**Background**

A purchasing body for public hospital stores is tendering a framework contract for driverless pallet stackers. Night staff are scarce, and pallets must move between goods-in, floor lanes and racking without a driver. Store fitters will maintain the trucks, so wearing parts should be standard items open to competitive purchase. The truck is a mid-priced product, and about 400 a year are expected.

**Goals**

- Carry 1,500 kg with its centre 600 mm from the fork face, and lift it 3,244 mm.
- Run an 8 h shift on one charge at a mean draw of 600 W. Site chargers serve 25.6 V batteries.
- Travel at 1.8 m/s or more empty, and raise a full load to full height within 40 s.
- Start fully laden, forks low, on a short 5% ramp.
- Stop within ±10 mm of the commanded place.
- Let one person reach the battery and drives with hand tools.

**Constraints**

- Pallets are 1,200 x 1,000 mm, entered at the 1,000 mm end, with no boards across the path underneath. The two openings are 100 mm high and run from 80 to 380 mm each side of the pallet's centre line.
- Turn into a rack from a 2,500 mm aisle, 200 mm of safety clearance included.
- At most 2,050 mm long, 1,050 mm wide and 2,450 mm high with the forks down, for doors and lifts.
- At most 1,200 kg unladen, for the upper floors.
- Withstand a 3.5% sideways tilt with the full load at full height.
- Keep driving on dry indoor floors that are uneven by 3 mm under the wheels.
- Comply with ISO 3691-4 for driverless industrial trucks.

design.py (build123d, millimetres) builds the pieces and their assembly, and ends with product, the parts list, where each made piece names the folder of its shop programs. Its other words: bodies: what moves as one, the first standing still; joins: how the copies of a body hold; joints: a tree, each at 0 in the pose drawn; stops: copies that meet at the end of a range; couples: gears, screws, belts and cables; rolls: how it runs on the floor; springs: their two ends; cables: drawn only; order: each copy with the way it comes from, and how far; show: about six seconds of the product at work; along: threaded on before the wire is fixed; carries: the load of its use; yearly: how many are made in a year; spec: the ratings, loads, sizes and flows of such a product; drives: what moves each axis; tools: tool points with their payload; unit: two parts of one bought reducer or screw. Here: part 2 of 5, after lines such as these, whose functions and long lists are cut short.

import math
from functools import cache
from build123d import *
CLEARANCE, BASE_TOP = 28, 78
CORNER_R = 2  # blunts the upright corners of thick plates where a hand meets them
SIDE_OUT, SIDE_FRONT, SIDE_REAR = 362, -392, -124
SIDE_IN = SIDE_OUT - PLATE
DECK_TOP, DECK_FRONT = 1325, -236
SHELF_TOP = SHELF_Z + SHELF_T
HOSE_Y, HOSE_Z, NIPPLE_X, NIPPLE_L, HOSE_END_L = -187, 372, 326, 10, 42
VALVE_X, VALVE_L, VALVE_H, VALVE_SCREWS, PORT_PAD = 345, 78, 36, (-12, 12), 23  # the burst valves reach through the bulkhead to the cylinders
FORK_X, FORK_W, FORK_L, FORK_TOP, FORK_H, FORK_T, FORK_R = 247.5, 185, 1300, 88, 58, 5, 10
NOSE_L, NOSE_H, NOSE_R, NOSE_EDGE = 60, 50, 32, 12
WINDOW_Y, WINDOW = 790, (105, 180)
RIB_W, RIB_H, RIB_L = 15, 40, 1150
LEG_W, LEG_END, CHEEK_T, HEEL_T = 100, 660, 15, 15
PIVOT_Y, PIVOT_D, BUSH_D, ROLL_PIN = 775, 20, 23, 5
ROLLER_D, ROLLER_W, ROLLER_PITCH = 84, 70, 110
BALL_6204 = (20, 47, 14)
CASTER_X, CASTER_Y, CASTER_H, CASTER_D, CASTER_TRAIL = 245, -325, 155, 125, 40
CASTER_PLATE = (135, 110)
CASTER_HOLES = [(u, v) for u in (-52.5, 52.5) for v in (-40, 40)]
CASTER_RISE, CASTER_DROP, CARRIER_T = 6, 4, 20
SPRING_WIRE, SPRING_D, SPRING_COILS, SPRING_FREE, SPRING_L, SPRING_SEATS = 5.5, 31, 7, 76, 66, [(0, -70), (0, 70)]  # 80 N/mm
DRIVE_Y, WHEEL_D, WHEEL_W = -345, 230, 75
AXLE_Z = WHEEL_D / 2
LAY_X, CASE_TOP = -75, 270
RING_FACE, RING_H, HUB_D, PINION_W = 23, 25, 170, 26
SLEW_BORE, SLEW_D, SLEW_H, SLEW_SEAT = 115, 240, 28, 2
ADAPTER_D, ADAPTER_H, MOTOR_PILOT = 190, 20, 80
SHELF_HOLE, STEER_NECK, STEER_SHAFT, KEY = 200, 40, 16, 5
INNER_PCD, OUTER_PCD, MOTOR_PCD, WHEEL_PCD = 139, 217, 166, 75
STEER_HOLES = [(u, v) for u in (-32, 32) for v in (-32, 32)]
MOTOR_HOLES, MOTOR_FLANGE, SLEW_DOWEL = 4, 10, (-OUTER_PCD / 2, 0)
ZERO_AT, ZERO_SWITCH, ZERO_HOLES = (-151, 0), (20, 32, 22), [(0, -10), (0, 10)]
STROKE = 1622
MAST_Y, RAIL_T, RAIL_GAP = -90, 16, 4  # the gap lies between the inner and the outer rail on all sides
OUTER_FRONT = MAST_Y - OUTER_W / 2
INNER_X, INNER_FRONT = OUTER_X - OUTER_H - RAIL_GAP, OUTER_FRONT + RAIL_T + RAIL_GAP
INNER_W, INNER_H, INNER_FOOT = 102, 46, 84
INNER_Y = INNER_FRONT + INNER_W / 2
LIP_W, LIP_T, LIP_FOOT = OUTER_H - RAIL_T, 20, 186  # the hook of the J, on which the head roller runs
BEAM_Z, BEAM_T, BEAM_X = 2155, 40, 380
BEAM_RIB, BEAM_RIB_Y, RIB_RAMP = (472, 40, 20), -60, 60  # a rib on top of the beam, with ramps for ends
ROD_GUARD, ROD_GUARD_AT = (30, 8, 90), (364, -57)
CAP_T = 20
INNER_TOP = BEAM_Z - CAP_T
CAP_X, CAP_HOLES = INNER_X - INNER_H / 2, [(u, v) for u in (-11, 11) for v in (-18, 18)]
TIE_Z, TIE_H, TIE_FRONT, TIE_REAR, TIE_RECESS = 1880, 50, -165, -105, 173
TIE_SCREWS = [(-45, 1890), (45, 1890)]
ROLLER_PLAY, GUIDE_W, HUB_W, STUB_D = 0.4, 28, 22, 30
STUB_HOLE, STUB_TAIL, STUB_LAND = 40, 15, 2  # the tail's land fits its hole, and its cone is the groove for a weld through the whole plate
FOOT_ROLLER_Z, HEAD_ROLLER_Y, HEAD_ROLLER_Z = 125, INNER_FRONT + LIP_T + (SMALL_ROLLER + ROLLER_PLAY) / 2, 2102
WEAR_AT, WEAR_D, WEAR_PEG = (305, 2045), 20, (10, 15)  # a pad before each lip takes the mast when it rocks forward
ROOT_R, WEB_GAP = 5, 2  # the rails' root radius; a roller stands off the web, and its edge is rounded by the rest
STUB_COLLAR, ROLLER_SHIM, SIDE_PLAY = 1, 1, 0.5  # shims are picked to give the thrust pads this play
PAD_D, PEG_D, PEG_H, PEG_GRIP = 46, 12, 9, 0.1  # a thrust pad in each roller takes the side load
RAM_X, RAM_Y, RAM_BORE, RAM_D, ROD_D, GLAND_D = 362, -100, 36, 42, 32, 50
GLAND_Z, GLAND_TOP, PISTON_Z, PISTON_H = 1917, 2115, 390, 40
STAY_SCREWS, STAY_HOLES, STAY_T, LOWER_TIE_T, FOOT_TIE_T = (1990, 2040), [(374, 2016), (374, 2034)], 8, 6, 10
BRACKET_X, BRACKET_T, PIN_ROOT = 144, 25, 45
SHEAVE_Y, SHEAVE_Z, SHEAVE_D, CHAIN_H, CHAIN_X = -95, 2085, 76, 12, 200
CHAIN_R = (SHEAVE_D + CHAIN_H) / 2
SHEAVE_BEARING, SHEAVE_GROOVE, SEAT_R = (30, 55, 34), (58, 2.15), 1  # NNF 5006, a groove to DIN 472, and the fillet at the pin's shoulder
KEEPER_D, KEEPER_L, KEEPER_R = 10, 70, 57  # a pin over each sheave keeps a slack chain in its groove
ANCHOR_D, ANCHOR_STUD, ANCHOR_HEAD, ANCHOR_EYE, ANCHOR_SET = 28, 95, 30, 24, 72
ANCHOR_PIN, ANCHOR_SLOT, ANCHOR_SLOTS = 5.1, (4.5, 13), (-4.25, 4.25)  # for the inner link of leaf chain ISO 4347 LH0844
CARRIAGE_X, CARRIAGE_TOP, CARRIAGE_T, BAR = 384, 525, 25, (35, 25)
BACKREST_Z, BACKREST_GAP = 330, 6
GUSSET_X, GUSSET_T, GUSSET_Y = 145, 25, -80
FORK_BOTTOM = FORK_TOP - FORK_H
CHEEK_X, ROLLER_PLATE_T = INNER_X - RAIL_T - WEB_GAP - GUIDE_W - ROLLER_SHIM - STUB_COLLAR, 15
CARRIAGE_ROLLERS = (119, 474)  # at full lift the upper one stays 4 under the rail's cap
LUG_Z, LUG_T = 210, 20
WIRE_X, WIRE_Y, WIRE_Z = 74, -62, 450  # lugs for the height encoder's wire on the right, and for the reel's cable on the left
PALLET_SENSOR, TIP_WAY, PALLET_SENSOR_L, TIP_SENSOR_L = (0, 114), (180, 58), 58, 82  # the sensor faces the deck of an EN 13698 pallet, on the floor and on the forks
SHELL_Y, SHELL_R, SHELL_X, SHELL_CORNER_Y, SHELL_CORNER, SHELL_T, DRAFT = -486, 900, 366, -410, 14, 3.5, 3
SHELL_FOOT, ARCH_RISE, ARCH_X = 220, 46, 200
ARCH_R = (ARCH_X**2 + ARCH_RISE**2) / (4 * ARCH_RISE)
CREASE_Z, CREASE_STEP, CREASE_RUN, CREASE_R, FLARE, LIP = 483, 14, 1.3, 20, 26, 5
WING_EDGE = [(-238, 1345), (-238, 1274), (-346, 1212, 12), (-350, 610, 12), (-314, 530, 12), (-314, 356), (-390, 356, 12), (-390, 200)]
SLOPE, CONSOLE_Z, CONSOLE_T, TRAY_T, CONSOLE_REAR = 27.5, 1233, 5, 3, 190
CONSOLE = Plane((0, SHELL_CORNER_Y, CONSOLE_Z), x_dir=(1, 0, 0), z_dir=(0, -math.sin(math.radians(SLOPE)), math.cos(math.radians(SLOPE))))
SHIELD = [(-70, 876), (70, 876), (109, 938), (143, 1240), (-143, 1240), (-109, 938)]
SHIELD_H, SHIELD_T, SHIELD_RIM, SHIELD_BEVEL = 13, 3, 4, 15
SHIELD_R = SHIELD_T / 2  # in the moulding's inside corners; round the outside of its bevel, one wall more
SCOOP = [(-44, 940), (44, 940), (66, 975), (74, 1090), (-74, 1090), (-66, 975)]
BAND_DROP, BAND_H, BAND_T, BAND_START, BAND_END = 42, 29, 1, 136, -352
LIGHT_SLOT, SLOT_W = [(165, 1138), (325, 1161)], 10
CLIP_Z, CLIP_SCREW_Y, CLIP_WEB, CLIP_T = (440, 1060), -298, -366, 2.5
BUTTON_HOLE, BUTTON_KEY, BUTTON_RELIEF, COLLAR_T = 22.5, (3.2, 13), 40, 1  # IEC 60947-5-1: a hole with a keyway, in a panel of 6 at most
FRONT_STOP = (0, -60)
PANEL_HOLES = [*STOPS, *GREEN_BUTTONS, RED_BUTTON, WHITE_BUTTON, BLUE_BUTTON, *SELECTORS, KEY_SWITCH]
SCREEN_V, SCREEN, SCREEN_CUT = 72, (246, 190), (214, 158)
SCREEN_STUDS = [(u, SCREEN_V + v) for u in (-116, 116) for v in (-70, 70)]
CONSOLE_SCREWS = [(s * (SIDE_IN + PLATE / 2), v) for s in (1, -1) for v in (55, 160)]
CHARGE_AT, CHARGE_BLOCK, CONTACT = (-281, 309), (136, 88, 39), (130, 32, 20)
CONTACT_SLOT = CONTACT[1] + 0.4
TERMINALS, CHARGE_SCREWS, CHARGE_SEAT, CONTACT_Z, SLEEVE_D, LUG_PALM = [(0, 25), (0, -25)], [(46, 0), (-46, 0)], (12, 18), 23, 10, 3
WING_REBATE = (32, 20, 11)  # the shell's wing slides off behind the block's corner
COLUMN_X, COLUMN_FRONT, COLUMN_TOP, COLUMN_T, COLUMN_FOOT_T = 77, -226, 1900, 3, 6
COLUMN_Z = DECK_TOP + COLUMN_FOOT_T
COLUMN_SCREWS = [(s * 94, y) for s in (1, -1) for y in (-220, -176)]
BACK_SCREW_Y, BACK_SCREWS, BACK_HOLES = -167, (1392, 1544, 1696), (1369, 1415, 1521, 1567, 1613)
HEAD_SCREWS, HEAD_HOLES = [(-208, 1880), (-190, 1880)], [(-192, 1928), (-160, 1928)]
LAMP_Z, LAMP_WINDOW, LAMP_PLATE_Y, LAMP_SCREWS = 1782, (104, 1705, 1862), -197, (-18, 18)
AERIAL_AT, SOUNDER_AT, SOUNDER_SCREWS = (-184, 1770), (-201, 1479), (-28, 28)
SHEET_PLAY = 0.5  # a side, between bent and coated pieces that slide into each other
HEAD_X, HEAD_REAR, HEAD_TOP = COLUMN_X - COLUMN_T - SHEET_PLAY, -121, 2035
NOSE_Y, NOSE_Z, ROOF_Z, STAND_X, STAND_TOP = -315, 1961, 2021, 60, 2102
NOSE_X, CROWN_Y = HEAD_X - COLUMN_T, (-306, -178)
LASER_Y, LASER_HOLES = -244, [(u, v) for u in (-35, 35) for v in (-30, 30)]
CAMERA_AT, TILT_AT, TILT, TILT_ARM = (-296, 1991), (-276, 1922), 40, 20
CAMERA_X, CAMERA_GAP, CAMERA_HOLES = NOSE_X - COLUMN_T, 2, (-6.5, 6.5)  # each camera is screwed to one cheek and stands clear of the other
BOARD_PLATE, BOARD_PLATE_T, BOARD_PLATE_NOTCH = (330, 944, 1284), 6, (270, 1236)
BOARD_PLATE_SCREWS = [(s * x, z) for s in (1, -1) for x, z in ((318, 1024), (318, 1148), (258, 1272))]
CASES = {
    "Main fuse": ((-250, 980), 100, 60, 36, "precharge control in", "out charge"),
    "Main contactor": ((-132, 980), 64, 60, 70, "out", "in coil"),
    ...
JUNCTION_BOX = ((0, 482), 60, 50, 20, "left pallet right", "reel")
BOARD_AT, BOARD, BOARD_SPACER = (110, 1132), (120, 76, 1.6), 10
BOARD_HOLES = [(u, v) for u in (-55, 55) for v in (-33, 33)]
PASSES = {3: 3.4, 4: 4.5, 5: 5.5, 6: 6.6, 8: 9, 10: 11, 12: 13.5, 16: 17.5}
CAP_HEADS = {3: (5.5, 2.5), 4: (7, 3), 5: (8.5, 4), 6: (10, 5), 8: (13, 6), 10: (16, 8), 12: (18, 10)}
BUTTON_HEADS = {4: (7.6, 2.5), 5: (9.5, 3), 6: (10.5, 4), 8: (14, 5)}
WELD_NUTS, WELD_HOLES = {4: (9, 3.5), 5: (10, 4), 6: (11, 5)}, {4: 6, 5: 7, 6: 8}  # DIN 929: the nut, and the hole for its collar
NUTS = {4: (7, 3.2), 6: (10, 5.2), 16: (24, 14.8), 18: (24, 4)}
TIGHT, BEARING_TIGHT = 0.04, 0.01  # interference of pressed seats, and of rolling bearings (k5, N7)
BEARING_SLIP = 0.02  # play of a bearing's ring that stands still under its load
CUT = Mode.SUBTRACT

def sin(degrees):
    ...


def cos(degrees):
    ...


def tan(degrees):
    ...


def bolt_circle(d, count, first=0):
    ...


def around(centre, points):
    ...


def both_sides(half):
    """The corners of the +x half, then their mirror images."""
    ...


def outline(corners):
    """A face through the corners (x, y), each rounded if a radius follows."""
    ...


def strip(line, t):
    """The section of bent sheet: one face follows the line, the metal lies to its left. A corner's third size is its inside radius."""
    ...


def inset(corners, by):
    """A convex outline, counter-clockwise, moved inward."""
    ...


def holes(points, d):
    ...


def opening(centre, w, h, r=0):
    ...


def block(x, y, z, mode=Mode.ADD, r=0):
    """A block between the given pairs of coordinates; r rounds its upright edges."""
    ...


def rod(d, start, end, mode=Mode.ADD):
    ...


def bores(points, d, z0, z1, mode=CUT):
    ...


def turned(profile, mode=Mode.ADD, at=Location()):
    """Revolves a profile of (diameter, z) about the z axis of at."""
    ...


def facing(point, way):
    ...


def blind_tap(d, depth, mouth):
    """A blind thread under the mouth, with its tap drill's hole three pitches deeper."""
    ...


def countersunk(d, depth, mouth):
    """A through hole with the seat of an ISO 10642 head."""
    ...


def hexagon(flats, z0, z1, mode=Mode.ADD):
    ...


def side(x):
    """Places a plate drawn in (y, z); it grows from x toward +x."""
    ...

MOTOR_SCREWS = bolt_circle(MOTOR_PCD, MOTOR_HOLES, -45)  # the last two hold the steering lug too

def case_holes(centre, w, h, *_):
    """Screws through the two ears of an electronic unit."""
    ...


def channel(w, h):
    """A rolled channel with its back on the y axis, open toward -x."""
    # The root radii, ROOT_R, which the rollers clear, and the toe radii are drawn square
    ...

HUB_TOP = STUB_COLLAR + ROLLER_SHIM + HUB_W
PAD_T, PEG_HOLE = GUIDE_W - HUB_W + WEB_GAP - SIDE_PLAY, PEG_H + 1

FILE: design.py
def pegged_pad(d, t, peg_d, peg_h):
    """It lies on z = 0, with its peg pressed into a hole below."""
    peg = peg_d + PEG_GRIP
    with BuildPart() as pad:
        turned([(0, -peg_h), (peg - 1, -peg_h), (peg, 0.5 - peg_h), (peg, 0), (d, 0), (d, t - 1), (d - 4, t), (0, t)])
    return pad.part


def make_thrust_pad():
    """It keeps its roller's hub on the stub, and slides on the rail's web."""
    return pegged_pad(PAD_D, PAD_T, PEG_D, PEG_H)


def make_wear_pad():
    return pegged_pad(WEAR_D, RAIL_GAP - ROLLER_PLAY / 2, *WEAR_PEG)


def make_mast_stub():
    """A seat that the roller slips onto, a collar on z = 0 and a tail that is welded into its plate."""
    top, seat, land, collar = HUB_TOP - 1, STUB_D - BEARING_SLIP, STUB_HOLE - 0.05, STUB_HOLE + 6
    with BuildPart() as shaft:
        turned([(0, -STUB_TAIL), (land - 2 * (STUB_TAIL - STUB_LAND), -STUB_TAIL), (land, -STUB_LAND), (land, 0), (collar, 0), (collar, STUB_COLLAR),
                (seat, STUB_COLLAR), (seat, top - 1), (seat - 1, top), (0, top)])
        turned([(0, top), (PEG_D, top), (PEG_D, top - PEG_HOLE), (0, top - PEG_HOLE - PEG_D / 2 / tan(70))], CUT)
    return shaft.part


@cache
def make_right_inner_rail():
    y, z = MAST_Y - INNER_Y, FOOT_ROLLER_Z - INNER_FOOT
    with BuildPart() as rail:
        extrude(channel(INNER_W, INNER_H), INNER_TOP - INNER_FOOT, dir=(0, 0, 1))
        rod(STUB_HOLE, (0, y, z), (-RAIL_T, y, z), CUT)  # the foot roller runs in the middle of the outer rail
    return rail.part


def make_left_inner_rail():
    with BuildPart() as rail:
        mirror(make_right_inner_rail(), Plane.YZ)
    return rail.part


def make_rail_lip():
    with BuildPart() as lip:
        with BuildSketch():
            Rectangle(LIP_W, LIP_T)
        extrude(amount=INNER_TOP - LIP_FOOT)
    return lip.part


def make_rail_cap():
    """It lies on the whole of the channel's end."""
    with BuildPart() as cap:
        with BuildSketch():
            Rectangle(INNER_H, INNER_W)
            holes(CAP_HOLES, 12)
        extrude(amount=CAP_T)
    return cap.part


def make_foot_tie():
    with BuildPart() as tie:
        with BuildSketch():
            Rectangle(2 * (INNER_X - INNER_H), 110)
        extrude(amount=FOOT_TIE_T)
    return tie.part


CAP_SCREWS = [p for s in (1, -1) for p in around((s * CAP_X, INNER_Y), CAP_HOLES)]


def make_top_beam():
    with BuildPart() as beam:
        with BuildSketch():
            add(outline(both_sides([(126, -128), (134, -141), (318, -141), (322, -128), (BEAM_X, -128, 10), (BEAM_X, -52, 8), (340, -52), (322, INNER_FRONT + INNER_W)])))
            holes(CAP_SCREWS, PASSES[12])
        extrude(amount=BEAM_T)
        for s in (1, -1):
            countersunk(10, BEAM_T, Pos(s * RAM_X, RAM_Y, BEAM_T))
    return beam.part


def make_beam_rib():
    length, width, height = BEAM_RIB
    with BuildPart() as rib:
        with BuildSketch(Plane.XZ):
            add(outline(both_sides([(length / 2, -height / 2), (length / 2 - height * tan(RIB_RAMP), height / 2)])))
        extrude(amount=width / 2, both=True)
    return rib.part


def make_rod_guard():
    with BuildPart() as guard:
        with BuildSketch():
            Rectangle(*ROD_GUARD[:2])
        extrude(amount=ROD_GUARD[2])
    return guard.part


def make_sheave_bracket():
    top = BEAM_Z - SHEAVE_Z
    with BuildPart() as bracket:
        with BuildSketch():
            add(outline([(-44, top), (-44, -35, 6), (0, -50, 15), (40, -38, 8), (40, 20, 8), (56, 45, 8), (56, top)]))
            holes([(0, 0)], PIN_ROOT + 0.6)
            holes([(0, KEEPER_R)], KEEPER_D)
            holes([(-25, 29)], PASSES[5])
        extrude(amount=BRACKET_T)
        blind_tap(5, 8, facing((-44, 28, BRACKET_T / 2), (-1, 0, 0)))
    return bracket.part


BEARING_X = CHAIN_X - SHEAVE_BEARING[2] / 2
PIN_SEAT = BEARING_X - BRACKET_X - BRACKET_T
PIN_GROOVE = (28.6, PIN_SEAT + SHEAVE_BEARING[2], PIN_SEAT + SHEAVE_BEARING[2] + 1.6)  # DIN 471


def make_sheave_pin():
    """Its root passes through the bracket, and is fillet welded all round on both faces."""
    bore, seat, (groove, clip, land), tail = SHEAVE_BEARING[0] + BEARING_TIGHT, PIN_SEAT, PIN_GROOVE, BRACKET_T + 8
    with BuildPart() as pin:
        turned([(0, -tail), (PIN_ROOT - 2, -tail), (PIN_ROOT, 1 - tail), (PIN_ROOT, 0), (PIN_ROOT + 4, 0), (PIN_ROOT + 4, 9), (38, seat - 4), (38, seat), (bore, seat, SEAT_R), (bore, clip),
                (groove, clip), (groove, land), (bore, land), (bore, clip + 4), (bore - 2, clip + 5), (0, clip + 5)])
    return pin.part


def make_sheave():
    """The bearing seats on z = 0. A flat groove over its middle takes the leaf chain."""
    seat, width, (groove, clip) = SHEAVE_BEARING[1] - BEARING_TIGHT, SHEAVE_BEARING[2], SHEAVE_GROOVE
    chain, rim = width / 2, SHEAVE_D + 18
    with BuildPart() as sheave:
        turned([(50, 0), (50, -3), (rim, -3), (rim, chain - 10.5), (SHEAVE_D, chain - 10.5), (SHEAVE_D, chain + 10.5), (rim, chain + 10.5), (rim, width + 5),
                (seat + 1, width + 5), (seat, width + 4.5), (seat, width + clip), (groove, width + clip), (groove, width), (seat, width), (seat, 0)])
    return sheave.part


def make_chain_anchor():
    width, depth = ANCHOR_SLOT
    with BuildPart() as anchor:
        turned([(0, -ANCHOR_STUD), (13, -ANCHOR_STUD), (16, 1.5 - ANCHOR_STUD), (16, -5), (13, -5), (13, 0), (ANCHOR_D, 0), (ANCHOR_D, ANCHOR_HEAD - 1), (ANCHOR_D - 2, ANCHOR_HEAD), (0, ANCHOR_HEAD)])
        for x in ANCHOR_SLOTS:
            block((x - width / 2, x + width / 2), (-15, 15), (ANCHOR_HEAD - depth, ANCHOR_HEAD), CUT)
        rod(ANCHOR_PIN, (-15, 0, ANCHOR_EYE), (15, 0, ANCHOR_EYE), CUT)
    return anchor.part


# ================================================================ carriage and forks

def make_carriage_plate():
    inner, outer, top = FORK_X - LEG_W / 2 - 8, FORK_X + LEG_W / 2 + 11, BASE_TOP + 4  # an arch over each leg; its corners carry the fork's moment
    with BuildPart() as plate:
        with BuildSketch() as profile:
            add(outline(both_sides([(inner, FORK_BOTTOM, CORNER_R), (inner, top, 10), (outer, top, 16), (outer, FORK_BOTTOM, CORNER_R), (CARRIAGE_X, FORK_BOTTOM, CORNER_R), (CARRIAGE_X, CARRIAGE_TOP, 10)])))
            opening((0, 340), 240, 200, 40)
            holes([(s * CARRIAGE_X, BACKREST_Z) for s in (1, -1)], BACKREST_GAP + 2)
            fillet(profile.vertices().filter_by(lambda v: abs(v.X) > CARRIAGE_X - 1 and abs(v.Y - BACKREST_Z) < BACKREST_GAP), CORNER_R / 2)
            holes([PALLET_SENSOR], 18)
            holes([(s * TIP_WAY[0], TIP_WAY[1]) for s in (1, -1)], 9)  # cables to the fork tips
        extrude(amount=CARRIAGE_T)
        for x, z in case_holes(*JUNCTION_BOX):
            blind_tap(5, 12, Pos(x, z, CARRIAGE_T))
    return plate.part


def edge_bar(length):
    with BuildPart() as bar:
        with BuildSketch():
            Rectangle(*BAR)
        extrude(amount=length)
    return bar.part


def make_carriage_bar():
    return edge_bar(BACKREST_Z - BACKREST_GAP / 2 - FORK_BOTTOM)


def make_backrest_bar():
    return edge_bar(CARRIAGE_TOP - 10 - BACKREST_Z - BACKREST_GAP / 2)


def make_fork_gusset():
    with BuildPart() as gusset:
        with BuildSketch():
            add(outline([(-CARRIAGE_T, FORK_BOTTOM), (-CARRIAGE_T, 330), (-CARRIAGE_T - 15, 330), (GUSSET_Y, 130, 100), (GUSSET_Y, FORK_BOTTOM)]))
        extrude(amount=GUSSET_T)
    return gusset.part


def make_roller_plate():
    (low, high), edge = CARRIAGE_ROLLERS, INNER_FRONT + FOOT_TIE_T + RAIL_GAP
    with BuildPart() as plate:
        with BuildSketch():
            add(outline([(-CARRIAGE_T, BASE_TOP + 8), (-CARRIAGE_T, CARRIAGE_TOP - 10), (edge, CARRIAGE_TOP - 10, 20), (edge, BASE_TOP + 8, 20)]))
            holes([(INNER_Y, low), (INNER_Y, high)], STUB_HOLE)
        extrude(amount=ROLLER_PLATE_T)
    return plate.part


def make_chain_lug():
    edge, back = CHEEK_X - ROLLER_PLATE_T - CHAIN_X, -CARRIAGE_T - SHEAVE_Y - CHAIN_R
    with BuildPart() as lug:
        with BuildSketch():
            add(outline([(-16, back), (-16, -26, 10), (edge, -26), (edge, back - 8), (edge - 8, back)]))
            holes([(0, 0)], PASSES[16])
        extrude(amount=LUG_T / 2, both=True)
    return lug.part


def make_wire_lug():
    with BuildPart() as lug:
        with BuildSketch():
            add(outline(both_sides([(12, -13, 8), (16, -CARRIAGE_T - WIRE_Y)])))
            holes([(0, 0)], 12)  # M12 x 1.5 for a cable gland
        extrude(amount=STAY_T)
    return lug.part


def make_fork():
    with BuildPart() as fork:
        with BuildSketch(Plane.XZ):
            add(strip([(FORK_W / 2, -FORK_H), (FORK_W / 2, 0, FORK_R), (-FORK_W / 2, 0, FORK_R), (-FORK_W / 2, -FORK_H)], FORK_T))
        extrude(amount=NOSE_L - FORK_L)
        block((-WINDOW[0] / 2, WINDOW[0] / 2), (WINDOW_Y - WINDOW[1] / 2, WINDOW_Y + WINDOW[1] / 2), (-FORK_T, 0), CUT, r=6)
    return fork.part


def make_fork_rib():
    with BuildPart() as rib:
        with BuildSketch():
            Rectangle(RIB_W, RIB_H)
        extrude(amount=RIB_L)
    return rib.part


def make_heel_plate():
    with BuildPart() as heel:
        with BuildSketch():
            add(outline([(0, FORK_BOTTOM), (200, FORK_BOTTOM), (200, FORK_TOP - 4, 40), (0, FORK_TOP - 4)]))
        extrude(amount=HEEL_T)
    return heel.part


def nose_blank():
    with BuildPart() as nose:
        with BuildSketch():
            add(outline(both_sides([(FORK_W / 2, 0), (FORK_W / 2, NOSE_L, NOSE_R)])))
        extrude(amount=NOSE_H)
        rod(18, (0, NOSE_L, NOSE_H / 2), (0, 0, NOSE_H / 2), CUT)  # M18 x 1 for the tip sensor
    return nose.part


def make_fork_nose():
    """Its top and lower edges are rounded, and lead it into a pallet."""
    with BuildPart() as nose:
        add(nose_blank())
        fillet([edge for level in (0, -1) for edge in nose.edges().group_by(Axis.Z)[level].sort_by(Axis.Y)[1:]], NOSE_EDGE)
    return nose.part


# ================================================================ shell and console

def bow(x, depth=0):
    """y of the shell's bowed front, depth under its face."""
    return SHELL_Y + SHELL_R - math.sqrt((SHELL_R - depth) ** 2 - x * x)


def wing(y, depth=0):
    """x of the shell's side, depth under its face."""
    return SHELL_X + (y - SHELL_CORNER_Y) * tan(DRAFT) - depth / cos(DRAFT)


def arch(x):
    """Height of the shell's lower edge: three arcs over the skirt's nose."""
    x = min(abs(x), ARCH_X)
    if x < ARCH_X / 2:
        return SHELL_FOOT + ARCH_RISE - ARCH_R + math.sqrt(ARCH_R**2 - x * x)
    return SHELL_FOOT + ARCH_R - math.sqrt(ARCH_R**2 - (ARCH_X - x) ** 2)


def shell_plan(depth, rear):
    with BuildSketch() as plan:
        with Locations((0, SHELL_Y + SHELL_R)):
            Circle(SHELL_R - depth)
        add(outline(both_sides([(wing(-600, depth), -600), (wing(rear, depth), rear)])), mode=Mode.INTERSECT)
        fillet(plan.vertices().sort_by(Axis.Y)[:2], SHELL_CORNER - depth)
    return plan.sketch


def apron_section(x, depth, foot):
    """The swell under the crease, cut at x: crease, flare round the drive, lip along the lower edge."""
    y, step = bow(x, depth), CREASE_STEP * (1 - (x / 335) ** 2)
    crease = CREASE_Z + max(abs(x) - 235, 0) * 0.4 - 0.34 * depth
    flared = y - step - FLARE * cos(min(abs(x) / 260, 1) * 90) ** 2
    lip, edge, back = flared - LIP * (1 - (x / 345) ** 8), arch(x) - 0.12 * depth, crease + 12 * CREASE_RUN
    corners = [(y + 12, back), (y - step, crease - CREASE_RUN * step, CREASE_R - depth), (flared, 305), (flared, edge + 27), (lip, edge + 7), (lip, foot), (y + 20, foot), (y + 20, back)]
    return side(x) * outline(corners).outer_wire()


def shell_body(depth, foot, top, rear):
    """The shell as a full body, depth under its face."""
    with BuildPart() as body:
        extrude(Pos(0, 0, foot) * shell_plan(depth, rear), top - foot, dir=(0, 0, 1))
        add(Solid.make_loft([apron_section(32 * k, depth, foot + 5) for k in range(-11, 12)]))
    return body.part


def make_shell():
    with BuildPart() as shell:
        add(shell_body(0, 190, 1340, WING_EDGE[0][0] + 5))
        add(shell_body(SHELL_T, 170, 1350, -200), mode=CUT)
        split(bisect_by=CONSOLE.offset(-CONSOLE_T), keep=Keep.BOTTOM)
        with BuildSketch(Plane.YZ):
            add(outline([*WING_EDGE, (WING_EDGE[-1][0], 150), (-200, 150), (-200, WING_EDGE[0][1])]))
        extrude(amount=400, both=True, mode=CUT)
        with BuildSketch(Plane.XZ.offset(380)):
            with BuildLine():
                ThreePointArc((-ARCH_X / 2, arch(ARCH_X / 2)), (0, arch(0)), (ARCH_X / 2, arch(ARCH_X / 2)))
                for s in (1, -1):
                    ThreePointArc(*((s * x, arch(x)) for x in (ARCH_X / 2, 0.75 * ARCH_X, ARCH_X)))
                Polyline((ARCH_X, SHELL_FOOT), (400, SHELL_FOOT), (400, 150), (-400, 150), (-400, SHELL_FOOT), (-ARCH_X, SHELL_FOOT))
            make_face()
            for s in (1, -1):
                add(light_slot(s))
        extrude(amount=200, mode=CUT)
    return shell.part


def light_slot(s):
    (x0, z0), (x1, z1) = LIGHT_SLOT
    with BuildSketch() as slot:
        SlotCenterPoint((s * (x0 + x1) / 2, (z0 + z1) / 2), (s * x1, z1), SLOT_W)
    return slot.sketch


def bowed(height):
    """All that lies behind a face which stands height before the shell's bow."""
    return Solid.make_cylinder(SHELL_R + height, 500, Plane((0, SHELL_Y + SHELL_R, 820))).rotate(Axis((0, SHELL_Y + SHELL_R, 0), (0, 0, 1)), 90)


def tapered(corners, y0, inset0, y1, inset1):
    """A straight taper along y between two insets of an outline in (x, z)."""
    return Solid.make_loft([Wire.make_polygon([(x, y, z) for x, z in inset(corners, by)]) for y, by in ((y0, inset0), (y1, inset1))], ruled=True)


def shield_body(depth):
    """The shield as a full body on the shell's bow, depth under its face."""
    lean = SHIELD_BEVEL / SHIELD_H
    face = SHELL_Y - SHIELD_T - SHIELD_H
    ridge, valley = SHIELD_R + SHIELD_T - depth, SHIELD_R + depth
    with BuildPart() as scoop:
        add(tapered(SCOOP, face + 9, 12 - 2 * depth, face - 3, -8 - 2 * depth))
        fillet(scoop.edges().filter_by(Plane.XZ, reverse=True), valley)
        split(bisect_by=Plane((0, face + 6 + depth, 945), z_dir=(0, -1, -0.05)), keep=Keep.TOP)
        if not depth:  # the scoop's inside corners: round its floor in front, and round its rim behind
            fillet(scoop.faces().sort_by(SortBy.AREA)[-2].edges(), valley)
    with BuildPart() as body:
        start = SHIELD_RIM + 3 + depth * math.hypot(1, lean)
        add(tapered(SHIELD, SHELL_Y + 15, start - 11 * lean, face - 2, start + 22 * lean))
        add(bowed(SHIELD_T + SHIELD_H - depth), mode=Mode.INTERSECT)
        fillet(body.edges() - body.edges().group_by(Axis.Y)[-1], ridge)
        add(bowed(SHIELD_T - depth) & Solid.make_box(340, 60, 440, Plane((-170, SHELL_Y - 30, 840))))
        fillet(body.edges(Select.NEW), valley)
        add(scoop.part, mode=CUT)
        if depth:
            fillet(body.edges(Select.NEW).sort_by(Axis.Z)[:-1], ridge)
    return body.part


def make_shield():
    with BuildPart() as shield:
        add(shield_body(0))
        with BuildSketch(Plane.XZ.offset(440)):
            add(outline(SHIELD))
        extrude(amount=80, mode=Mode.INTERSECT)
        add(shield_body(SHIELD_T), mode=CUT)
        split(bisect_by=CONSOLE.offset(-CONSOLE_T), keep=Keep.BOTTOM)
    return shield.part


@cache
def make_right_light_band():
    start = math.degrees(math.asin(BAND_START / SHELL_R))
    with BuildPart() as band:
        with BuildSketch(Plane.XY.offset(1080)):
            add(shell_plan(-BAND_T, -300))
            add(shell_plan(0, -290), mode=CUT)
            end = (wing(BAND_END), BAND_END)
            add(outline([(0, SHELL_Y + SHELL_R), (1000 * sin(start), SHELL_Y + SHELL_R - 1000 * cos(start)), (450, -550), (end[0] + 20 * cos(DRAFT), end[1] - 20 * sin(DRAFT)), (end[0] - 20 * cos(DRAFT), end[1] + 20 * sin(DRAFT))]), mode=Mode.INTERSECT)
        extrude(amount=200)
        split(bisect_by=CONSOLE.offset(-BAND_DROP), keep=Keep.BOTTOM)
        split(bisect_by=CONSOLE.offset(-BAND_DROP - BAND_H), keep=Keep.TOP)
    return band.part


def make_left_light_band():
    with BuildPart() as band:
        mirror(make_right_light_band(), Plane.YZ)
    return band.part


def make_shell_bracket():
    with BuildPart() as bracket:
        with BuildSketch():
            add(strip([(wing(-397, SHELL_T), -397), (wing(CLIP_WEB, SHELL_T), CLIP_WEB, CLIP_T), (SIDE_IN, CLIP_WEB, CLIP_T), (SIDE_IN, CLIP_SCREW_Y + 14)], CLIP_T))
        extrude(amount=25, both=True)
        rod(WELD_HOLES[5], (SIDE_IN, CLIP_SCREW_Y, 0), (SIDE_IN - CLIP_T, CLIP_SCREW_Y, 0), CUT)
    return bracket.part


def console_outline(half, rear, corner, peak, r):
    """A bowed front from (half, corner) through (0, peak), sides with the shell's draft, a straight rear."""
    with BuildSketch() as plan:
        with BuildLine():
            ThreePointArc((-half, corner), (0, peak), (half, corner))
            wide = half + (rear - corner) * cos(SLOPE) * tan(DRAFT)
            Polyline((half, corner), (wide, rear), (-wide, rear), (-half, corner))
        make_face()
        fillet(plan.vertices(), r)
    return plan.sketch


def keyed_holes(points, d=BUTTON_HOLE):
    holes(points, d)
    for centre in around((0, BUTTON_KEY[1] / 2), points):
        opening(centre, *BUTTON_KEY)


def make_console_rim():
    with BuildPart() as rim:
        with BuildSketch():
            add(console_outline(SHELL_X, CONSOLE_REAR, 0, -89, 12))
            with BuildSketch(mode=Mode.ADD):  # the top of the shield
                with BuildLine():
                    ThreePointArc((-120, -97), (0, -106), (120, -97))
                    Polyline((120, -97), (139, -78), (139, -60), (-139, -60), (-139, -78), (-120, -97))
                make_face()
            add(console_outline(340.5, 176.5, 27.5, -42.5, 8.5), mode=CUT)
            keyed_holes([FRONT_STOP])
            holes([(-118, -58), (-62, -62)], 8)
        extrude(amount=CONSOLE_T)
        for u, v in CONSOLE_SCREWS:
            countersunk(5, CONSOLE_T, Pos(u, v, CONSOLE_T))
    return rim.part


def screen_holes():
    holes(SCREEN_STUDS, 5)
    opening((0, SCREEN_V), *SCREEN_CUT, 4)


def make_console_panel():
    with BuildPart() as panel:
        with BuildSketch():
            add(console_outline(339.5, 175.5, 28.5, -41.5, 8))
            keyed_holes(PANEL_HOLES)
            screen_holes()
        extrude(amount=CONSOLE_T)
    return panel.part


def make_console_tray():
    with BuildPart() as tray:
        with BuildSketch():
            add(console_outline(SIDE_OUT - 1, CONSOLE_REAR, 8, -78, 14))
            screen_holes()
            holes([FRONT_STOP, *PANEL_HOLES], BUTTON_RELIEF)  # the controls clamp the plastic alone
            holes(CONSOLE_SCREWS, PASSES[5])
        extrude(amount=TRAY_T)
    return tray.part


# ================================================================ charging contacts

def make_charging_block():
    w, h, t = CHARGE_BLOCK
    with BuildPart() as insulator:
        block((-w / 2, w / 2), (-h / 2, h / 2), (0, t), r=4)
        bores([*CHARGE_SCREWS, *TERMINALS], SLEEVE_D, 0, t)
        for _, v in TERMINALS:
            block((-w / 2, w / 2), (v - CONTACT_SLOT / 2, v + CONTACT_SLOT / 2), (CONTACT_Z, t), CUT)
        bores(CHARGE_SCREWS, CHARGE_SEAT[0], t - CHARGE_SEAT[1], t)
        length, height, depth = WING_REBATE
        block((-w, length - w / 2), (h / 2 - height, h), (0, depth), CUT, r=9)
    return insulator.part


def make_charging_plate():
    length, width, t = CONTACT
    with BuildPart() as plate:
        with BuildSketch():
            Rectangle(t, width)
        extrude(amount=length / 2, both=True)
        rod(6, (t / 2, 0, 0), (-t / 2, 0, 0), CUT)
    return plate.part


# ================================================================ column and head

def sheet_u(half, web, ends):
    """A channel seen from above: its web at y = web, its legs reaching to y = ends."""
    line = [(-half, ends), (-half, web, COLUMN_T), (half, web, COLUMN_T), (half, ends)]
    return strip(line if ends > web else line[::-1], COLUMN_T)


def across(points, d, half, sides=(1, -1)):
    """Holes at (y, z) through the legs of such a channel."""
    for s in sides:
        for y, z in points:
            rod(d, (s * half, y, z), (s * (half - COLUMN_T), y, z), CUT)


def make_column():
    w, z0, z1 = LAMP_WINDOW
    with BuildPart() as column:
        extrude(Pos(0, 0, COLUMN_Z) * sheet_u(COLUMN_X, COLUMN_FRONT, OUTER_FRONT - 7), COLUMN_TOP - COLUMN_Z, dir=(0, 0, 1))
        with BuildSketch(Plane.XZ.offset(-COLUMN_FRONT)):
            with Locations((0, (z0 + z1) / 2)):
                RectangleRounded(w, z1 - z0, 10)
            with Locations((0, 1474)):
                Circle(3.25)
        extrude(amount=-COLUMN_T, mode=CUT)
        with BuildSketch(Plane.YZ.offset(COLUMN_X)):
            with Locations(*around(SOUNDER_AT, [(0, v) for v in (-16, 0, 16)])):
                SlotOverall(32, 5, rotation=20)
        extrude(amount=-COLUMN_T, mode=CUT)
        across(around(SOUNDER_AT, [(0, v) for v in SOUNDER_SCREWS]), PASSES[4], COLUMN_X, (1,))
        across([(BACK_SCREW_Y, z) for z in BACK_SCREWS], WELD_HOLES[4], COLUMN_X)
        across(HEAD_SCREWS, PASSES[5], COLUMN_X)
        across([AERIAL_AT], PASSES[6], COLUMN_X)
    return column.part


def make_column_back():
    half = COLUMN_X + COLUMN_T + SHEET_PLAY
    with BuildPart() as back:
        extrude(Pos(0, 0, COLUMN_Z + 1) * sheet_u(half, OUTER_FRONT, -176), COLUMN_TOP - COLUMN_Z - 1, dir=(0, 0, 1))
        across([(BACK_SCREW_Y, z) for z in BACK_SCREWS], PASSES[4], half)
        across([(BACK_SCREW_Y, z) for z in BACK_HOLES], PASSES[3], half)
        for x, z in TIE_SCREWS:
            rod(WELD_HOLES[6], (x, OUTER_FRONT, z), (x, OUTER_FRONT - COLUMN_T, z), CUT)
    return back.part


def make_column_foot():
    with BuildPart() as foot:
        with BuildSketch():
            add(outline(both_sides([(108, DECK_FRONT + 2, 6), (108, OUTER_FRONT - 1, 6)])))
            opening((0, -190), 90, 40, 10)
            holes(COLUMN_SCREWS, PASSES[8])
        extrude(amount=COLUMN_FOOT_T)
    return foot.part

def make_lamp_plate():
    _, z0, z1 = LAMP_WINDOW
    with BuildPart() as plate:
        with BuildSketch():
            add(outline(both_sides([(COLUMN_X - COLUMN_T, z0 - 15), (COLUMN_X - COLUMN_T, z1 + 2)])))
            holes([(u, LAMP_Z) for u in LAMP_SCREWS], PASSES[4])
            holes([(0, LAMP_Z)], 10)
        extrude(amount=COLUMN_T)
    return plate.part


def make_head_housing():
    with BuildPart() as housing:
        extrude(Pos(0, 0, 1868) * sheet_u(HEAD_X, HEAD_REAR, -245), HEAD_TOP - 1868, dir=(0, 0, 1))
        with BuildSketch(Plane.YZ):
            add(outline([(-245, HEAD_TOP), (-245, 1950), (-219, COLUMN_TOP + 4), (-219, 1868), (-178, 1868), (-178, COLUMN_TOP + 4), (-153, COLUMN_TOP + 14), (-153, TIE_Z + TIE_H + 4), (HEAD_REAR, TIE_Z + TIE_H + 4), (HEAD_REAR, HEAD_TOP)]))
        extrude(amount=HEAD_X, both=True, mode=Mode.INTERSECT)
        across(HEAD_SCREWS, WELD_HOLES[5], HEAD_X)
        across(HEAD_HOLES, PASSES[4], HEAD_X)
    return housing.part


TILT_SCREWS = around(TILT_AT, [(s * TILT_ARM * sin(TILT), s * -TILT_ARM * cos(TILT)) for s in (1, -1)])
CAMERA_SCREWS = around(CAMERA_AT, [(0, v) for v in CAMERA_HOLES])


def make_head_nose():
    with BuildPart() as nose:
        extrude(Pos(0, 0, 1870) * sheet_u(NOSE_X, NOSE_Y, -232), ROOF_Z - 1870, dir=(0, 0, 1))
        with BuildSketch(Plane.YZ):
            add(outline([(NOSE_Y, ROOF_Z), (NOSE_Y, NOSE_Z), (-301, NOSE_Z), (-301, 1900, 10), (-272, 1884, 12), (-244, 1894, 12), (-232, 1950), (-232, ROOF_Z)]))
            for start in (60, 240):  # the depth camera's tilt is set in two arcs
                SlotArc(Edge.make_circle(TILT_ARM, Plane((*TILT_AT, 0)), start, start + 80), PASSES[4], mode=CUT)
        extrude(amount=NOSE_X, both=True, mode=Mode.INTERSECT)
        with BuildSketch(Plane.XZ.offset(-NOSE_Y)):
            with Locations((0, CAMERA_AT[1])):
                SlotOverall(68, 8)
            with Locations((-28, CAMERA_AT[1])):
                Circle(7)
        extrude(amount=-COLUMN_T, mode=CUT)
        across(CAMERA_SCREWS, PASSES[4], NOSE_X, (-1,))
    return nose.part


def make_head_roof():
    with BuildPart() as roof:
        with BuildSketch():
            add(outline(both_sides([(NOSE_X, NOSE_Y, 6), (NOSE_X, HEAD_REAR - COLUMN_T, 4)])))
            holes(around((0, LASER_Y), LASER_HOLES), PASSES[5])
            opening((0, -170), 40, 24, 8)
        extrude(amount=COLUMN_T)
    return roof.part


def make_head_crown():
    with BuildPart() as guard:
        extrude(sheet_u(STAND_X, *CROWN_Y), STAND_TOP - ROOF_Z - COLUMN_T, dir=(0, 0, 1))
    return guard.part


# ================================================================ electronics

def make_electronics_plate():
    (half, z0, z1), (x, z) = BOARD_PLATE, BOARD_PLATE_NOTCH
    with BuildPart() as plate:
        with BuildSketch():
            add(outline(both_sides([(half, z0, 8), (half, z, 3), (x, z, 3), (x, z1, 3)])))
            holes(BOARD_PLATE_SCREWS, PASSES[6])
            holes([p for case in CASES.values() for p in case_holes(*case)], 5)
            holes(around(BOARD_AT, BOARD_HOLES), 3)
        extrude(amount=BOARD_PLATE_T)
    return plate.part


def make_signal_board():
    with BuildPart() as board:
        with BuildSketch():
            Rectangle(*BOARD[:2])
            holes(BOARD_HOLES, 3.2)
        extrude(amount=BOARD[2])
    return board.part


# ================================================================ bought: fasteners and bearings

def shank(d, length):
    return [(d, 0.6 - length), (d - 1.2, -length), (0, -length)]


@cache
def cap_screw(d, length):
    head, key = CAP_HEADS[d]
    with BuildPart() as screw:
        turned([(0, d), (0.9 * head, d), (head, 0.9 * d), (head, 0), (d, 0), *shank(d, length)])
        hexagon(key, 0.45 * d, d, CUT)
    return screw.part


@cache
def button_screw(d, length):
    head, key = BUTTON_HEADS[d]
    with BuildPart() as screw:
        turned([(0, 0.55 * d), (0.42 * head, 0.55 * d), (0.72 * head, 0.42 * d), (0.9 * head, 0.22 * d), (head, 0.08 * d), (head, 0), (d, 0), *shank(d, length)])
        hexagon(key, 0.2 * d, d, CUT)
    return screw.part


@cache
def sunk_screw(d, length):
    with BuildPart() as screw:
        turned([(0, 0), (2.24 * d, 0), (d, -0.62 * d), *shank(d, length)])
        hexagon(0.6 * d, -0.44 * d, 0, CUT)
    return screw.part


@cache
def nut(d, welded=False):
    flats, height = (WELD_NUTS if welded else NUTS)[d]
    with BuildPart() as part:
        hexagon(flats, 0, height)
        if welded:
            bores([(0, 0)], WELD_HOLES[d] - 0.1, -0.7, 0, Mode.ADD)
        bores([(0, 0)], d, -1, height)
    return part.part


@cache
def dowel(d, length):
    with BuildPart() as pin:
        turned([(0, 0), (0.8 * d, 0), (d + BEARING_TIGHT, 0.1 * d), (d + BEARING_TIGHT, length - 0.1 * d), (0.8 * d, length), (0, length)])  # m6
    return pin.part


SHOULDER_L = SPRING_L + CARRIER_T + CASTER_DROP


def make_spring_screw():
    """Its shoulder bears on z = 0."""
    with BuildPart() as screw:
        turned([(0, SHOULDER_L + 11), (22, SHOULDER_L + 11), (24, SHOULDER_L + 10), (24, SHOULDER_L), (16, SHOULDER_L), (16, 0), (12, 0), *shank(12, 18)])
        hexagon(8, SHOULDER_L + 5, SHOULDER_L + 11, CUT)
    return screw.part


@cache
def ring(bore, outside, width):
    """A washer, bush or bearing ring."""
    with BuildPart() as part:
        turned([(bore, 0), (outside, 0), (outside, width), (bore, width)])
    return part.part


def circlip(bore, outside, t):  # circlips and E-clips are drawn as plain open rings
    with BuildPart() as clip:
        add(ring(bore, outside, t))
        block((0, outside), (-2, 2), (0, t), CUT)
    return clip.part


def race(d, width, ridge=2):
    """The line along which two rings run in each other."""
    return [(d, 0), (d, width / 2 - ridge), (d + 2 * ridge, width / 2), (d, width / 2 + ridge), (d, width)]


@cache
def inner_ring(bore, middle, width, corner=0):
    with BuildPart() as part:
        turned([(bore, width), (bore, 0, corner), *race(middle, width)])
    return part.part


@cache
def outer_ring(middle, outside, width):
    with BuildPart() as part:
        turned([(outside, width - 0.5), (outside, 0.5), (outside - 1, 0), *race(middle + 0.1, width), (outside - 1, width)])
    return part.part


@cache
def mast_roller(d):
    """It stands out beyond its hub, round the thrust pad."""
    with BuildPart() as roller:
        turned([(d, GUIDE_W, ROOT_R - WEB_GAP), (d, 0.5), (d - 1, 0), *race(50.1, HUB_W)[:-1], (50.1, GUIDE_W)])
    return roller.part


def make_anchor_pin():
    """The head bears on z = 0; an E-clip sits beyond the anchor."""
    d, groove = ANCHOR_PIN - 0.04, ANCHOR_D + 0.2
    with BuildPart() as pin:
        turned([(0, -2), (8, -2), (8, 0), (d, 0), (d, groove), (4, groove), (4, groove + 0.75), (d, groove + 0.75), (d, groove + 2.3), (d - 1, groove + 2.8), (0, groove + 2.8)])
    return pin.part


def make_roll_pin():  # drawn as driven in, at its hole's size and without its slot
    with BuildPart() as pin:
        turned([(3, -20), (ROLL_PIN - 0.8, -20), (ROLL_PIN, -19), (ROLL_PIN, 19), (ROLL_PIN - 0.8, 20), (3, 20)])
    return pin.part


def make_board_spacer():
    with BuildPart() as spacer:
        hexagon(5.5, 0, BOARD_SPACER)
        bores([(0, 0)], 3, -5, 0, Mode.ADD)
        bores([(0, 0)], 3, BOARD_SPACER - 7, BOARD_SPACER)
    return spacer.part


# ================================================================ bought: wheels

def make_load_roller():
    seat, width = BALL_6204[1] - BEARING_TIGHT, BALL_6204[2]
    half = [(ROLLER_D, ROLLER_W / 2 - 3), (ROLLER_D - 6, ROLLER_W / 2), (seat, ROLLER_W / 2), (seat, ROLLER_W / 2 - width), (40, ROLLER_W / 2 - width)]
    with BuildPart() as roller:
        turned([*half, *((d, -z) for d, z in reversed(half))])
    return roller.part


def make_caster_plate():
    with BuildPart() as plate:
        block(*((-size / 2, size / 2) for size in CASTER_PLATE), (-8, 0), r=10)
        bores(CASTER_HOLES, PASSES[10], -8, 0)
        turned([(0, -8), (40, -8), (40, -14), (60, -14), (60, -19), (0, -19)])
    return plate.part


CASTER_AXLE = CASTER_D / 2 - CASTER_H


def make_caster_fork():
    with BuildPart() as fork:
        turned([(40.1, -8.05), (82, -8.05), (82, -25), (0, -25), (0, -19.05), (60.1, -19.05), (60.1, -13.95), (40.1, -13.95)])
        for x in (-33, 27):
            extrude(side(x) * outline([(22, -24), (-24, -24), (-CASTER_TRAIL - 20, CASTER_AXLE - 16, 12), (-CASTER_TRAIL + 14, CASTER_AXLE - 16, 12)]), 6, dir=(1, 0, 0))
        rod(20, (-33, -CASTER_TRAIL, CASTER_AXLE), (33, -CASTER_TRAIL, CASTER_AXLE))
        for s in (1, -1):
            rod(28, (s * 25.1, -CASTER_TRAIL, CASTER_AXLE), (s * 28, -CASTER_TRAIL, CASTER_AXLE))
    return fork.part


def make_caster_wheel():
    half = [(CASTER_D, 21), (CASTER_D - 8, 25), (96, 25), (90, 12), (52, 12), (48, 25), (20.06, 25)]
    with BuildPart() as wheel:
        turned([*half, *((d, -z) for d, z in reversed(half))])
    return wheel.part


def make_drive_wheel():
    w = WHEEL_W / 2
    with BuildPart() as wheel:
        turned([(40.05, 0), (150, 0), (156, -w), (WHEEL_D - 10, -w), (WHEEL_D, 5 - w), (WHEEL_D, w - 5), (WHEEL_D - 10, w), (156, w), (150, 12), (40.05, 12)])
        bores(bolt_circle(WHEEL_PCD, 5), PASSES[10], 0, 12)
    return wheel.part


# ================================================================ bought: drive and steering

AXLE = Pos(0, 0, AXLE_Z) * Rot(0, 90, 0)  # z along the wheel's axle, toward +x
HELICAL = (239, 253)


def make_gearbox_case():
    with BuildPart() as case:
        turned([(0, -18), (70, -18), (80, -43), (140, -43), (150, -48), (150, -92), (110, -105), (0, -105)], at=AXLE)
        block((-103, -45), (-42, 42), (AXLE_Z, 236), r=12)
        bores([(0, 0)], 176, 234, CASE_TOP, Mode.ADD)
        bores([(LAY_X, 0)], 130, 234, CASE_TOP - 0.5, Mode.ADD)
        turned([(0, CASE_TOP), (SLEW_BORE - 0.05, CASE_TOP), (SLEW_BORE - 0.05, 309), (SLEW_BORE - 2, 310), (0, 310)])
        turned([(0, -17), (45.06, -17), (45.06, -49.9), (134, -49.9), (134, -86), (45.06, -86), (45.06, -100), (0, -100)], CUT, AXLE)  # bevel room and journals
        turned([(0, 150), (38, 150), (38, 183), (25.06, 183), (25.06, HELICAL[0] - 0.1), (122, HELICAL[0] - 0.1), (122, HELICAL[1] + 0.1), (0, HELICAL[1] + 0.1)], CUT, Pos(LAY_X, 0))
        turned([(0, HELICAL[0] - 0.1), (33, HELICAL[0] - 0.1), (33, HELICAL[1] + 0.1), (28.06, HELICAL[1] + 0.1), (28.06, 311), (0, 311)], CUT)
        bores(bolt_circle(INNER_PCD, 6), 8, CASE_TOP - 14, CASE_TOP)
    return case.part


def make_gearbox_output():
    """Wheel flange, axle and bevel wheel."""
    with BuildPart() as shaft:
        turned([(0, 10), (39, 10), (40, 9.5), (40, 0), (100, 0), (100, -17.9), (45, -17.9), (45, -50), (128, -50), (128, -59), (88, -64), (45, -64), (45, -99.9), (0, -99.9)])
        bores(bolt_circle(WHEEL_PCD, 5), 10, -17.9, 0)
    return shaft.part


def make_gearbox_layshaft():
    """Bevel pinion below, helical wheel above."""
    with BuildPart() as shaft:
        turned([(0, 159), (21, 159), (31, 179), (31, 182.9), (25, 182.9), (25, HELICAL[0]), (119.6, HELICAL[0]), (119.6, HELICAL[1]), (0, HELICAL[1])])
    return shaft.part


def make_gearbox_input():
    with BuildPart() as shaft:
        turned([(0, HELICAL[0]), (29.8, HELICAL[0]), (29.8, HELICAL[1]), (28, HELICAL[1]), (28, 332), (19, 332), (19, 300), (0, 300)])
        block((0, 12.3), (-3, 3), (300, 332), CUT)
    return shaft.part


def make_motor_stator():
    with BuildPart() as stator:
        turned([(20.06, -4), (MOTOR_PILOT - 1, -4), (MOTOR_PILOT - 0.05, -3.5), (MOTOR_PILOT - 0.05, 0), (ADAPTER_D, 0), (ADAPTER_D, MOTOR_FLANGE), (136, MOTOR_FLANGE), (136, 155), (126, 160), (20.06, 160), (20.06, 145), (96, 145), (96, 130), (81, 130), (81, 30), (96, 30), (96, 15), (20.06, 15)])
        bores(MOTOR_SCREWS, PASSES[8], 0, MOTOR_FLANGE)
        block((-28, 28), (56, 94), (105, 150), r=8)  # terminal box with the plug
    return stator.part


def make_motor_rotor():
    with BuildPart() as rotor:
        turned([(0, -40), (18, -40), (18.98, -39.5), (18.98, -8), (20, -8), (20, 15.1), (28, 15.1), (28, 30), (80, 30), (80, 130), (28, 130), (28, 144.9), (20, 144.9), (20, 170), (90, 170), (90, 178), (20, 178), (20, 204), (0, 204)])  # with the brake disc
        block((0, 12), (-2.99, 2.99), (-37, -13))  # key
    return rotor.part


def make_motor_brake():
    with BuildPart() as brake:
        turned([(24, 160), (130, 160), (130, 205), (24, 205), (24, 178.3), (94, 178.3), (94, 169.7), (24, 169.7)])
    return brake.part


def make_motor_encoder():
    with BuildPart() as encoder:
        turned([(0, 205), (44, 205), (44, 220), (38, 224), (0, 224)])
    return encoder.part


STEER_END = CASE_TOP + 2 - SHELF_TOP


def make_steering_gearbox():
    with BuildPart() as case:
        block((-40, 40), (-40, 40), (0, 10), r=6)
        turned([(20.06, -41), (STEER_NECK - 1, -41), (STEER_NECK - 0.04, -40), (STEER_NECK - 0.04, 0), (68, 0), (68, 100), (12.06, 100), (12.06, 40.1), (50, 40.1), (50, 19.9), (20.06, 19.9)])
        bores([(0, 0)], 20.06, 0, 10)
        bores(STEER_HOLES, PASSES[6], 0, 10)
    return case.part


def make_steering_motor():
    with BuildPart() as motor:
        block((-30, 30), (-30, 30), (100, 195), r=8)
        bores([(0, 0)], 54, 195, 222, Mode.ADD)  # absolute encoder
        block((-12, 12), (30, 46), (165, 190))
        turned([(0, 100), (12.06, 100), (12.06, 111.9), (33, 111.9), (33, 180.1), (12.06, 180.1), (12.06, 210), (0, 210)], CUT)
    return motor.part


def make_steering_rotor():
    with BuildPart() as rotor:
        turned([(0, 40.2), (12, 40.2), (12, 112), (32, 112), (32, 180), (12, 180), (12, 209), (0, 209)])
    return rotor.part


def make_steering_shaft():
    shoulder = STEER_END + PINION_W - 0.5
    with BuildPart() as shaft:
        turned([(0, STEER_END), (STEER_SHAFT - 1, STEER_END), (STEER_SHAFT - 0.01, STEER_END + 0.5), (STEER_SHAFT - 0.01, shoulder), (20, shoulder), (20, 20), (48, 20), (48, 40), (0, 40)])
        block((0, STEER_SHAFT / 2 + 2), (0.01 - KEY / 2, KEY / 2 - 0.01), (STEER_END + 3, shoulder - 2))
        bores([(0, 0)], 5, STEER_END, STEER_END + 14)
    return shaft.part


def make_slewing_inner_ring():
    with BuildPart() as part:
        add(inner_ring(SLEW_BORE, 174, SLEW_H))
        bores(bolt_circle(INNER_PCD, 6), PASSES[8], 0, SLEW_H)
    return part.part


def make_slewing_outer_ring():
    with BuildPart() as part:
        add(outer_ring(174, SLEW_D - 0.2, SLEW_H))
        bores(bolt_circle(OUTER_PCD, 6, 30), 8, 0, SLEW_H)
        bores([SLEW_DOWEL], 6, SLEW_H - 8, SLEW_H)
    return part.part


def make_zero_switch():
    w, d, h = ZERO_SWITCH
    with BuildPart() as switch:
        block((-w / 2, w / 2), (-d / 2, d / 2), (0, h), r=2)
        bores(ZERO_HOLES, PASSES[5], 0, h)
    return switch.part


# ================================================================ bought: hydraulics

PORT_THREADS = [[(s * (RAM_X - VALVE_X), y, HOSE_Z + v) for y in (-PORT_PAD, 14 - PORT_PAD)] for s in (1, -1) for v in VALVE_SCREWS]


def make_cylinder_barrel():  # seals, guide rings, ports and oil are inside the bought cylinder and are not drawn
    stop = PISTON_Z + PISTON_H + STROKE
    with BuildPart() as barrel:
        turned([(0, BASE_TOP - 14), (15, BASE_TOP - 14), (16, BASE_TOP - 13), (16, BASE_TOP), (RAM_D, BASE_TOP), (RAM_D, GLAND_Z), (GLAND_D, GLAND_Z), (GLAND_D, GLAND_TOP - 3), (GLAND_D - 6, GLAND_TOP),
                (ROD_D + 0.06, GLAND_TOP), (ROD_D + 0.06, stop), (RAM_BORE, stop), (RAM_BORE, PISTON_Z), (14, PISTON_Z), (14, PISTON_Z - 25), (0, PISTON_Z - 25)])
        bores([(0, 0)], RAM_BORE, BASE_TOP + 20, PISTON_Z - 40)  # the foot tube is empty
        block((-12, 12), (18, GLAND_D / 2 + 4), (STAY_SCREWS[0] - 15, STAY_SCREWS[1] + 15))
        for z in STAY_SCREWS:
            rod(8, (0, GLAND_D / 2 + 4, z), (0, GLAND_D / 2 - 5.5, z), CUT)
        block((-22.5, 22.5), (-PORT_PAD, -8), (HOSE_Z - VALVE_H / 2, HOSE_Z + VALVE_H / 2))  # a port with an O-ring seat on each hand, one plugged
        for start, end in PORT_THREADS:
            rod(6, start, end, CUT)
    return barrel.part


VALVE_REAR = RAM_Y - PORT_PAD


def make_burst_valve():
    """It is flanged to the cylinder from the front, and turns the port inward, where a spanner reaches the hose."""
    face = VALVE_REAR - VALVE_L
    with BuildPart() as valve:
        block((VALVE_X - 6, VALVE_X + 6), (face, VALVE_REAR), (-VALVE_H / 2, VALVE_H / 2))
        block((NIPPLE_X, VALVE_X), (face, 2 * HOSE_Y - face), (-10, 10))
        rod(14, (NIPPLE_X, HOSE_Y, 0), (NIPPLE_X - NIPPLE_L, HOSE_Y, 0))
        for z in VALVE_SCREWS:
            rod(PASSES[6], (VALVE_X, face, z), (VALVE_X, VALVE_REAR, z), CUT)
    return valve.part


def make_hose_end():
    """Union nut and crimped ferrule; the nipple's shoulder is at z = 0."""
    with BuildPart() as end:
        hexagon(17, 1, 16)
        bores([(0, 0)], 17 - 0.5, 16, HOSE_END_L, Mode.ADD)
        bores([(0, 0)], 14, 1, NIPPLE_L)
    return end.part


def make_cylinder_rod():
    with BuildPart() as ram:
        turned([(0, PISTON_Z), (RAM_BORE - 0.06, PISTON_Z), (RAM_BORE - 0.06, PISTON_Z + PISTON_H), (ROD_D, PISTON_Z + PISTON_H), (ROD_D, BEAM_Z - 25), (40, BEAM_Z - 25), (40, BEAM_Z), (10, BEAM_Z), (10, BEAM_Z - 26), (0, BEAM_Z - 26)])
    return ram.part
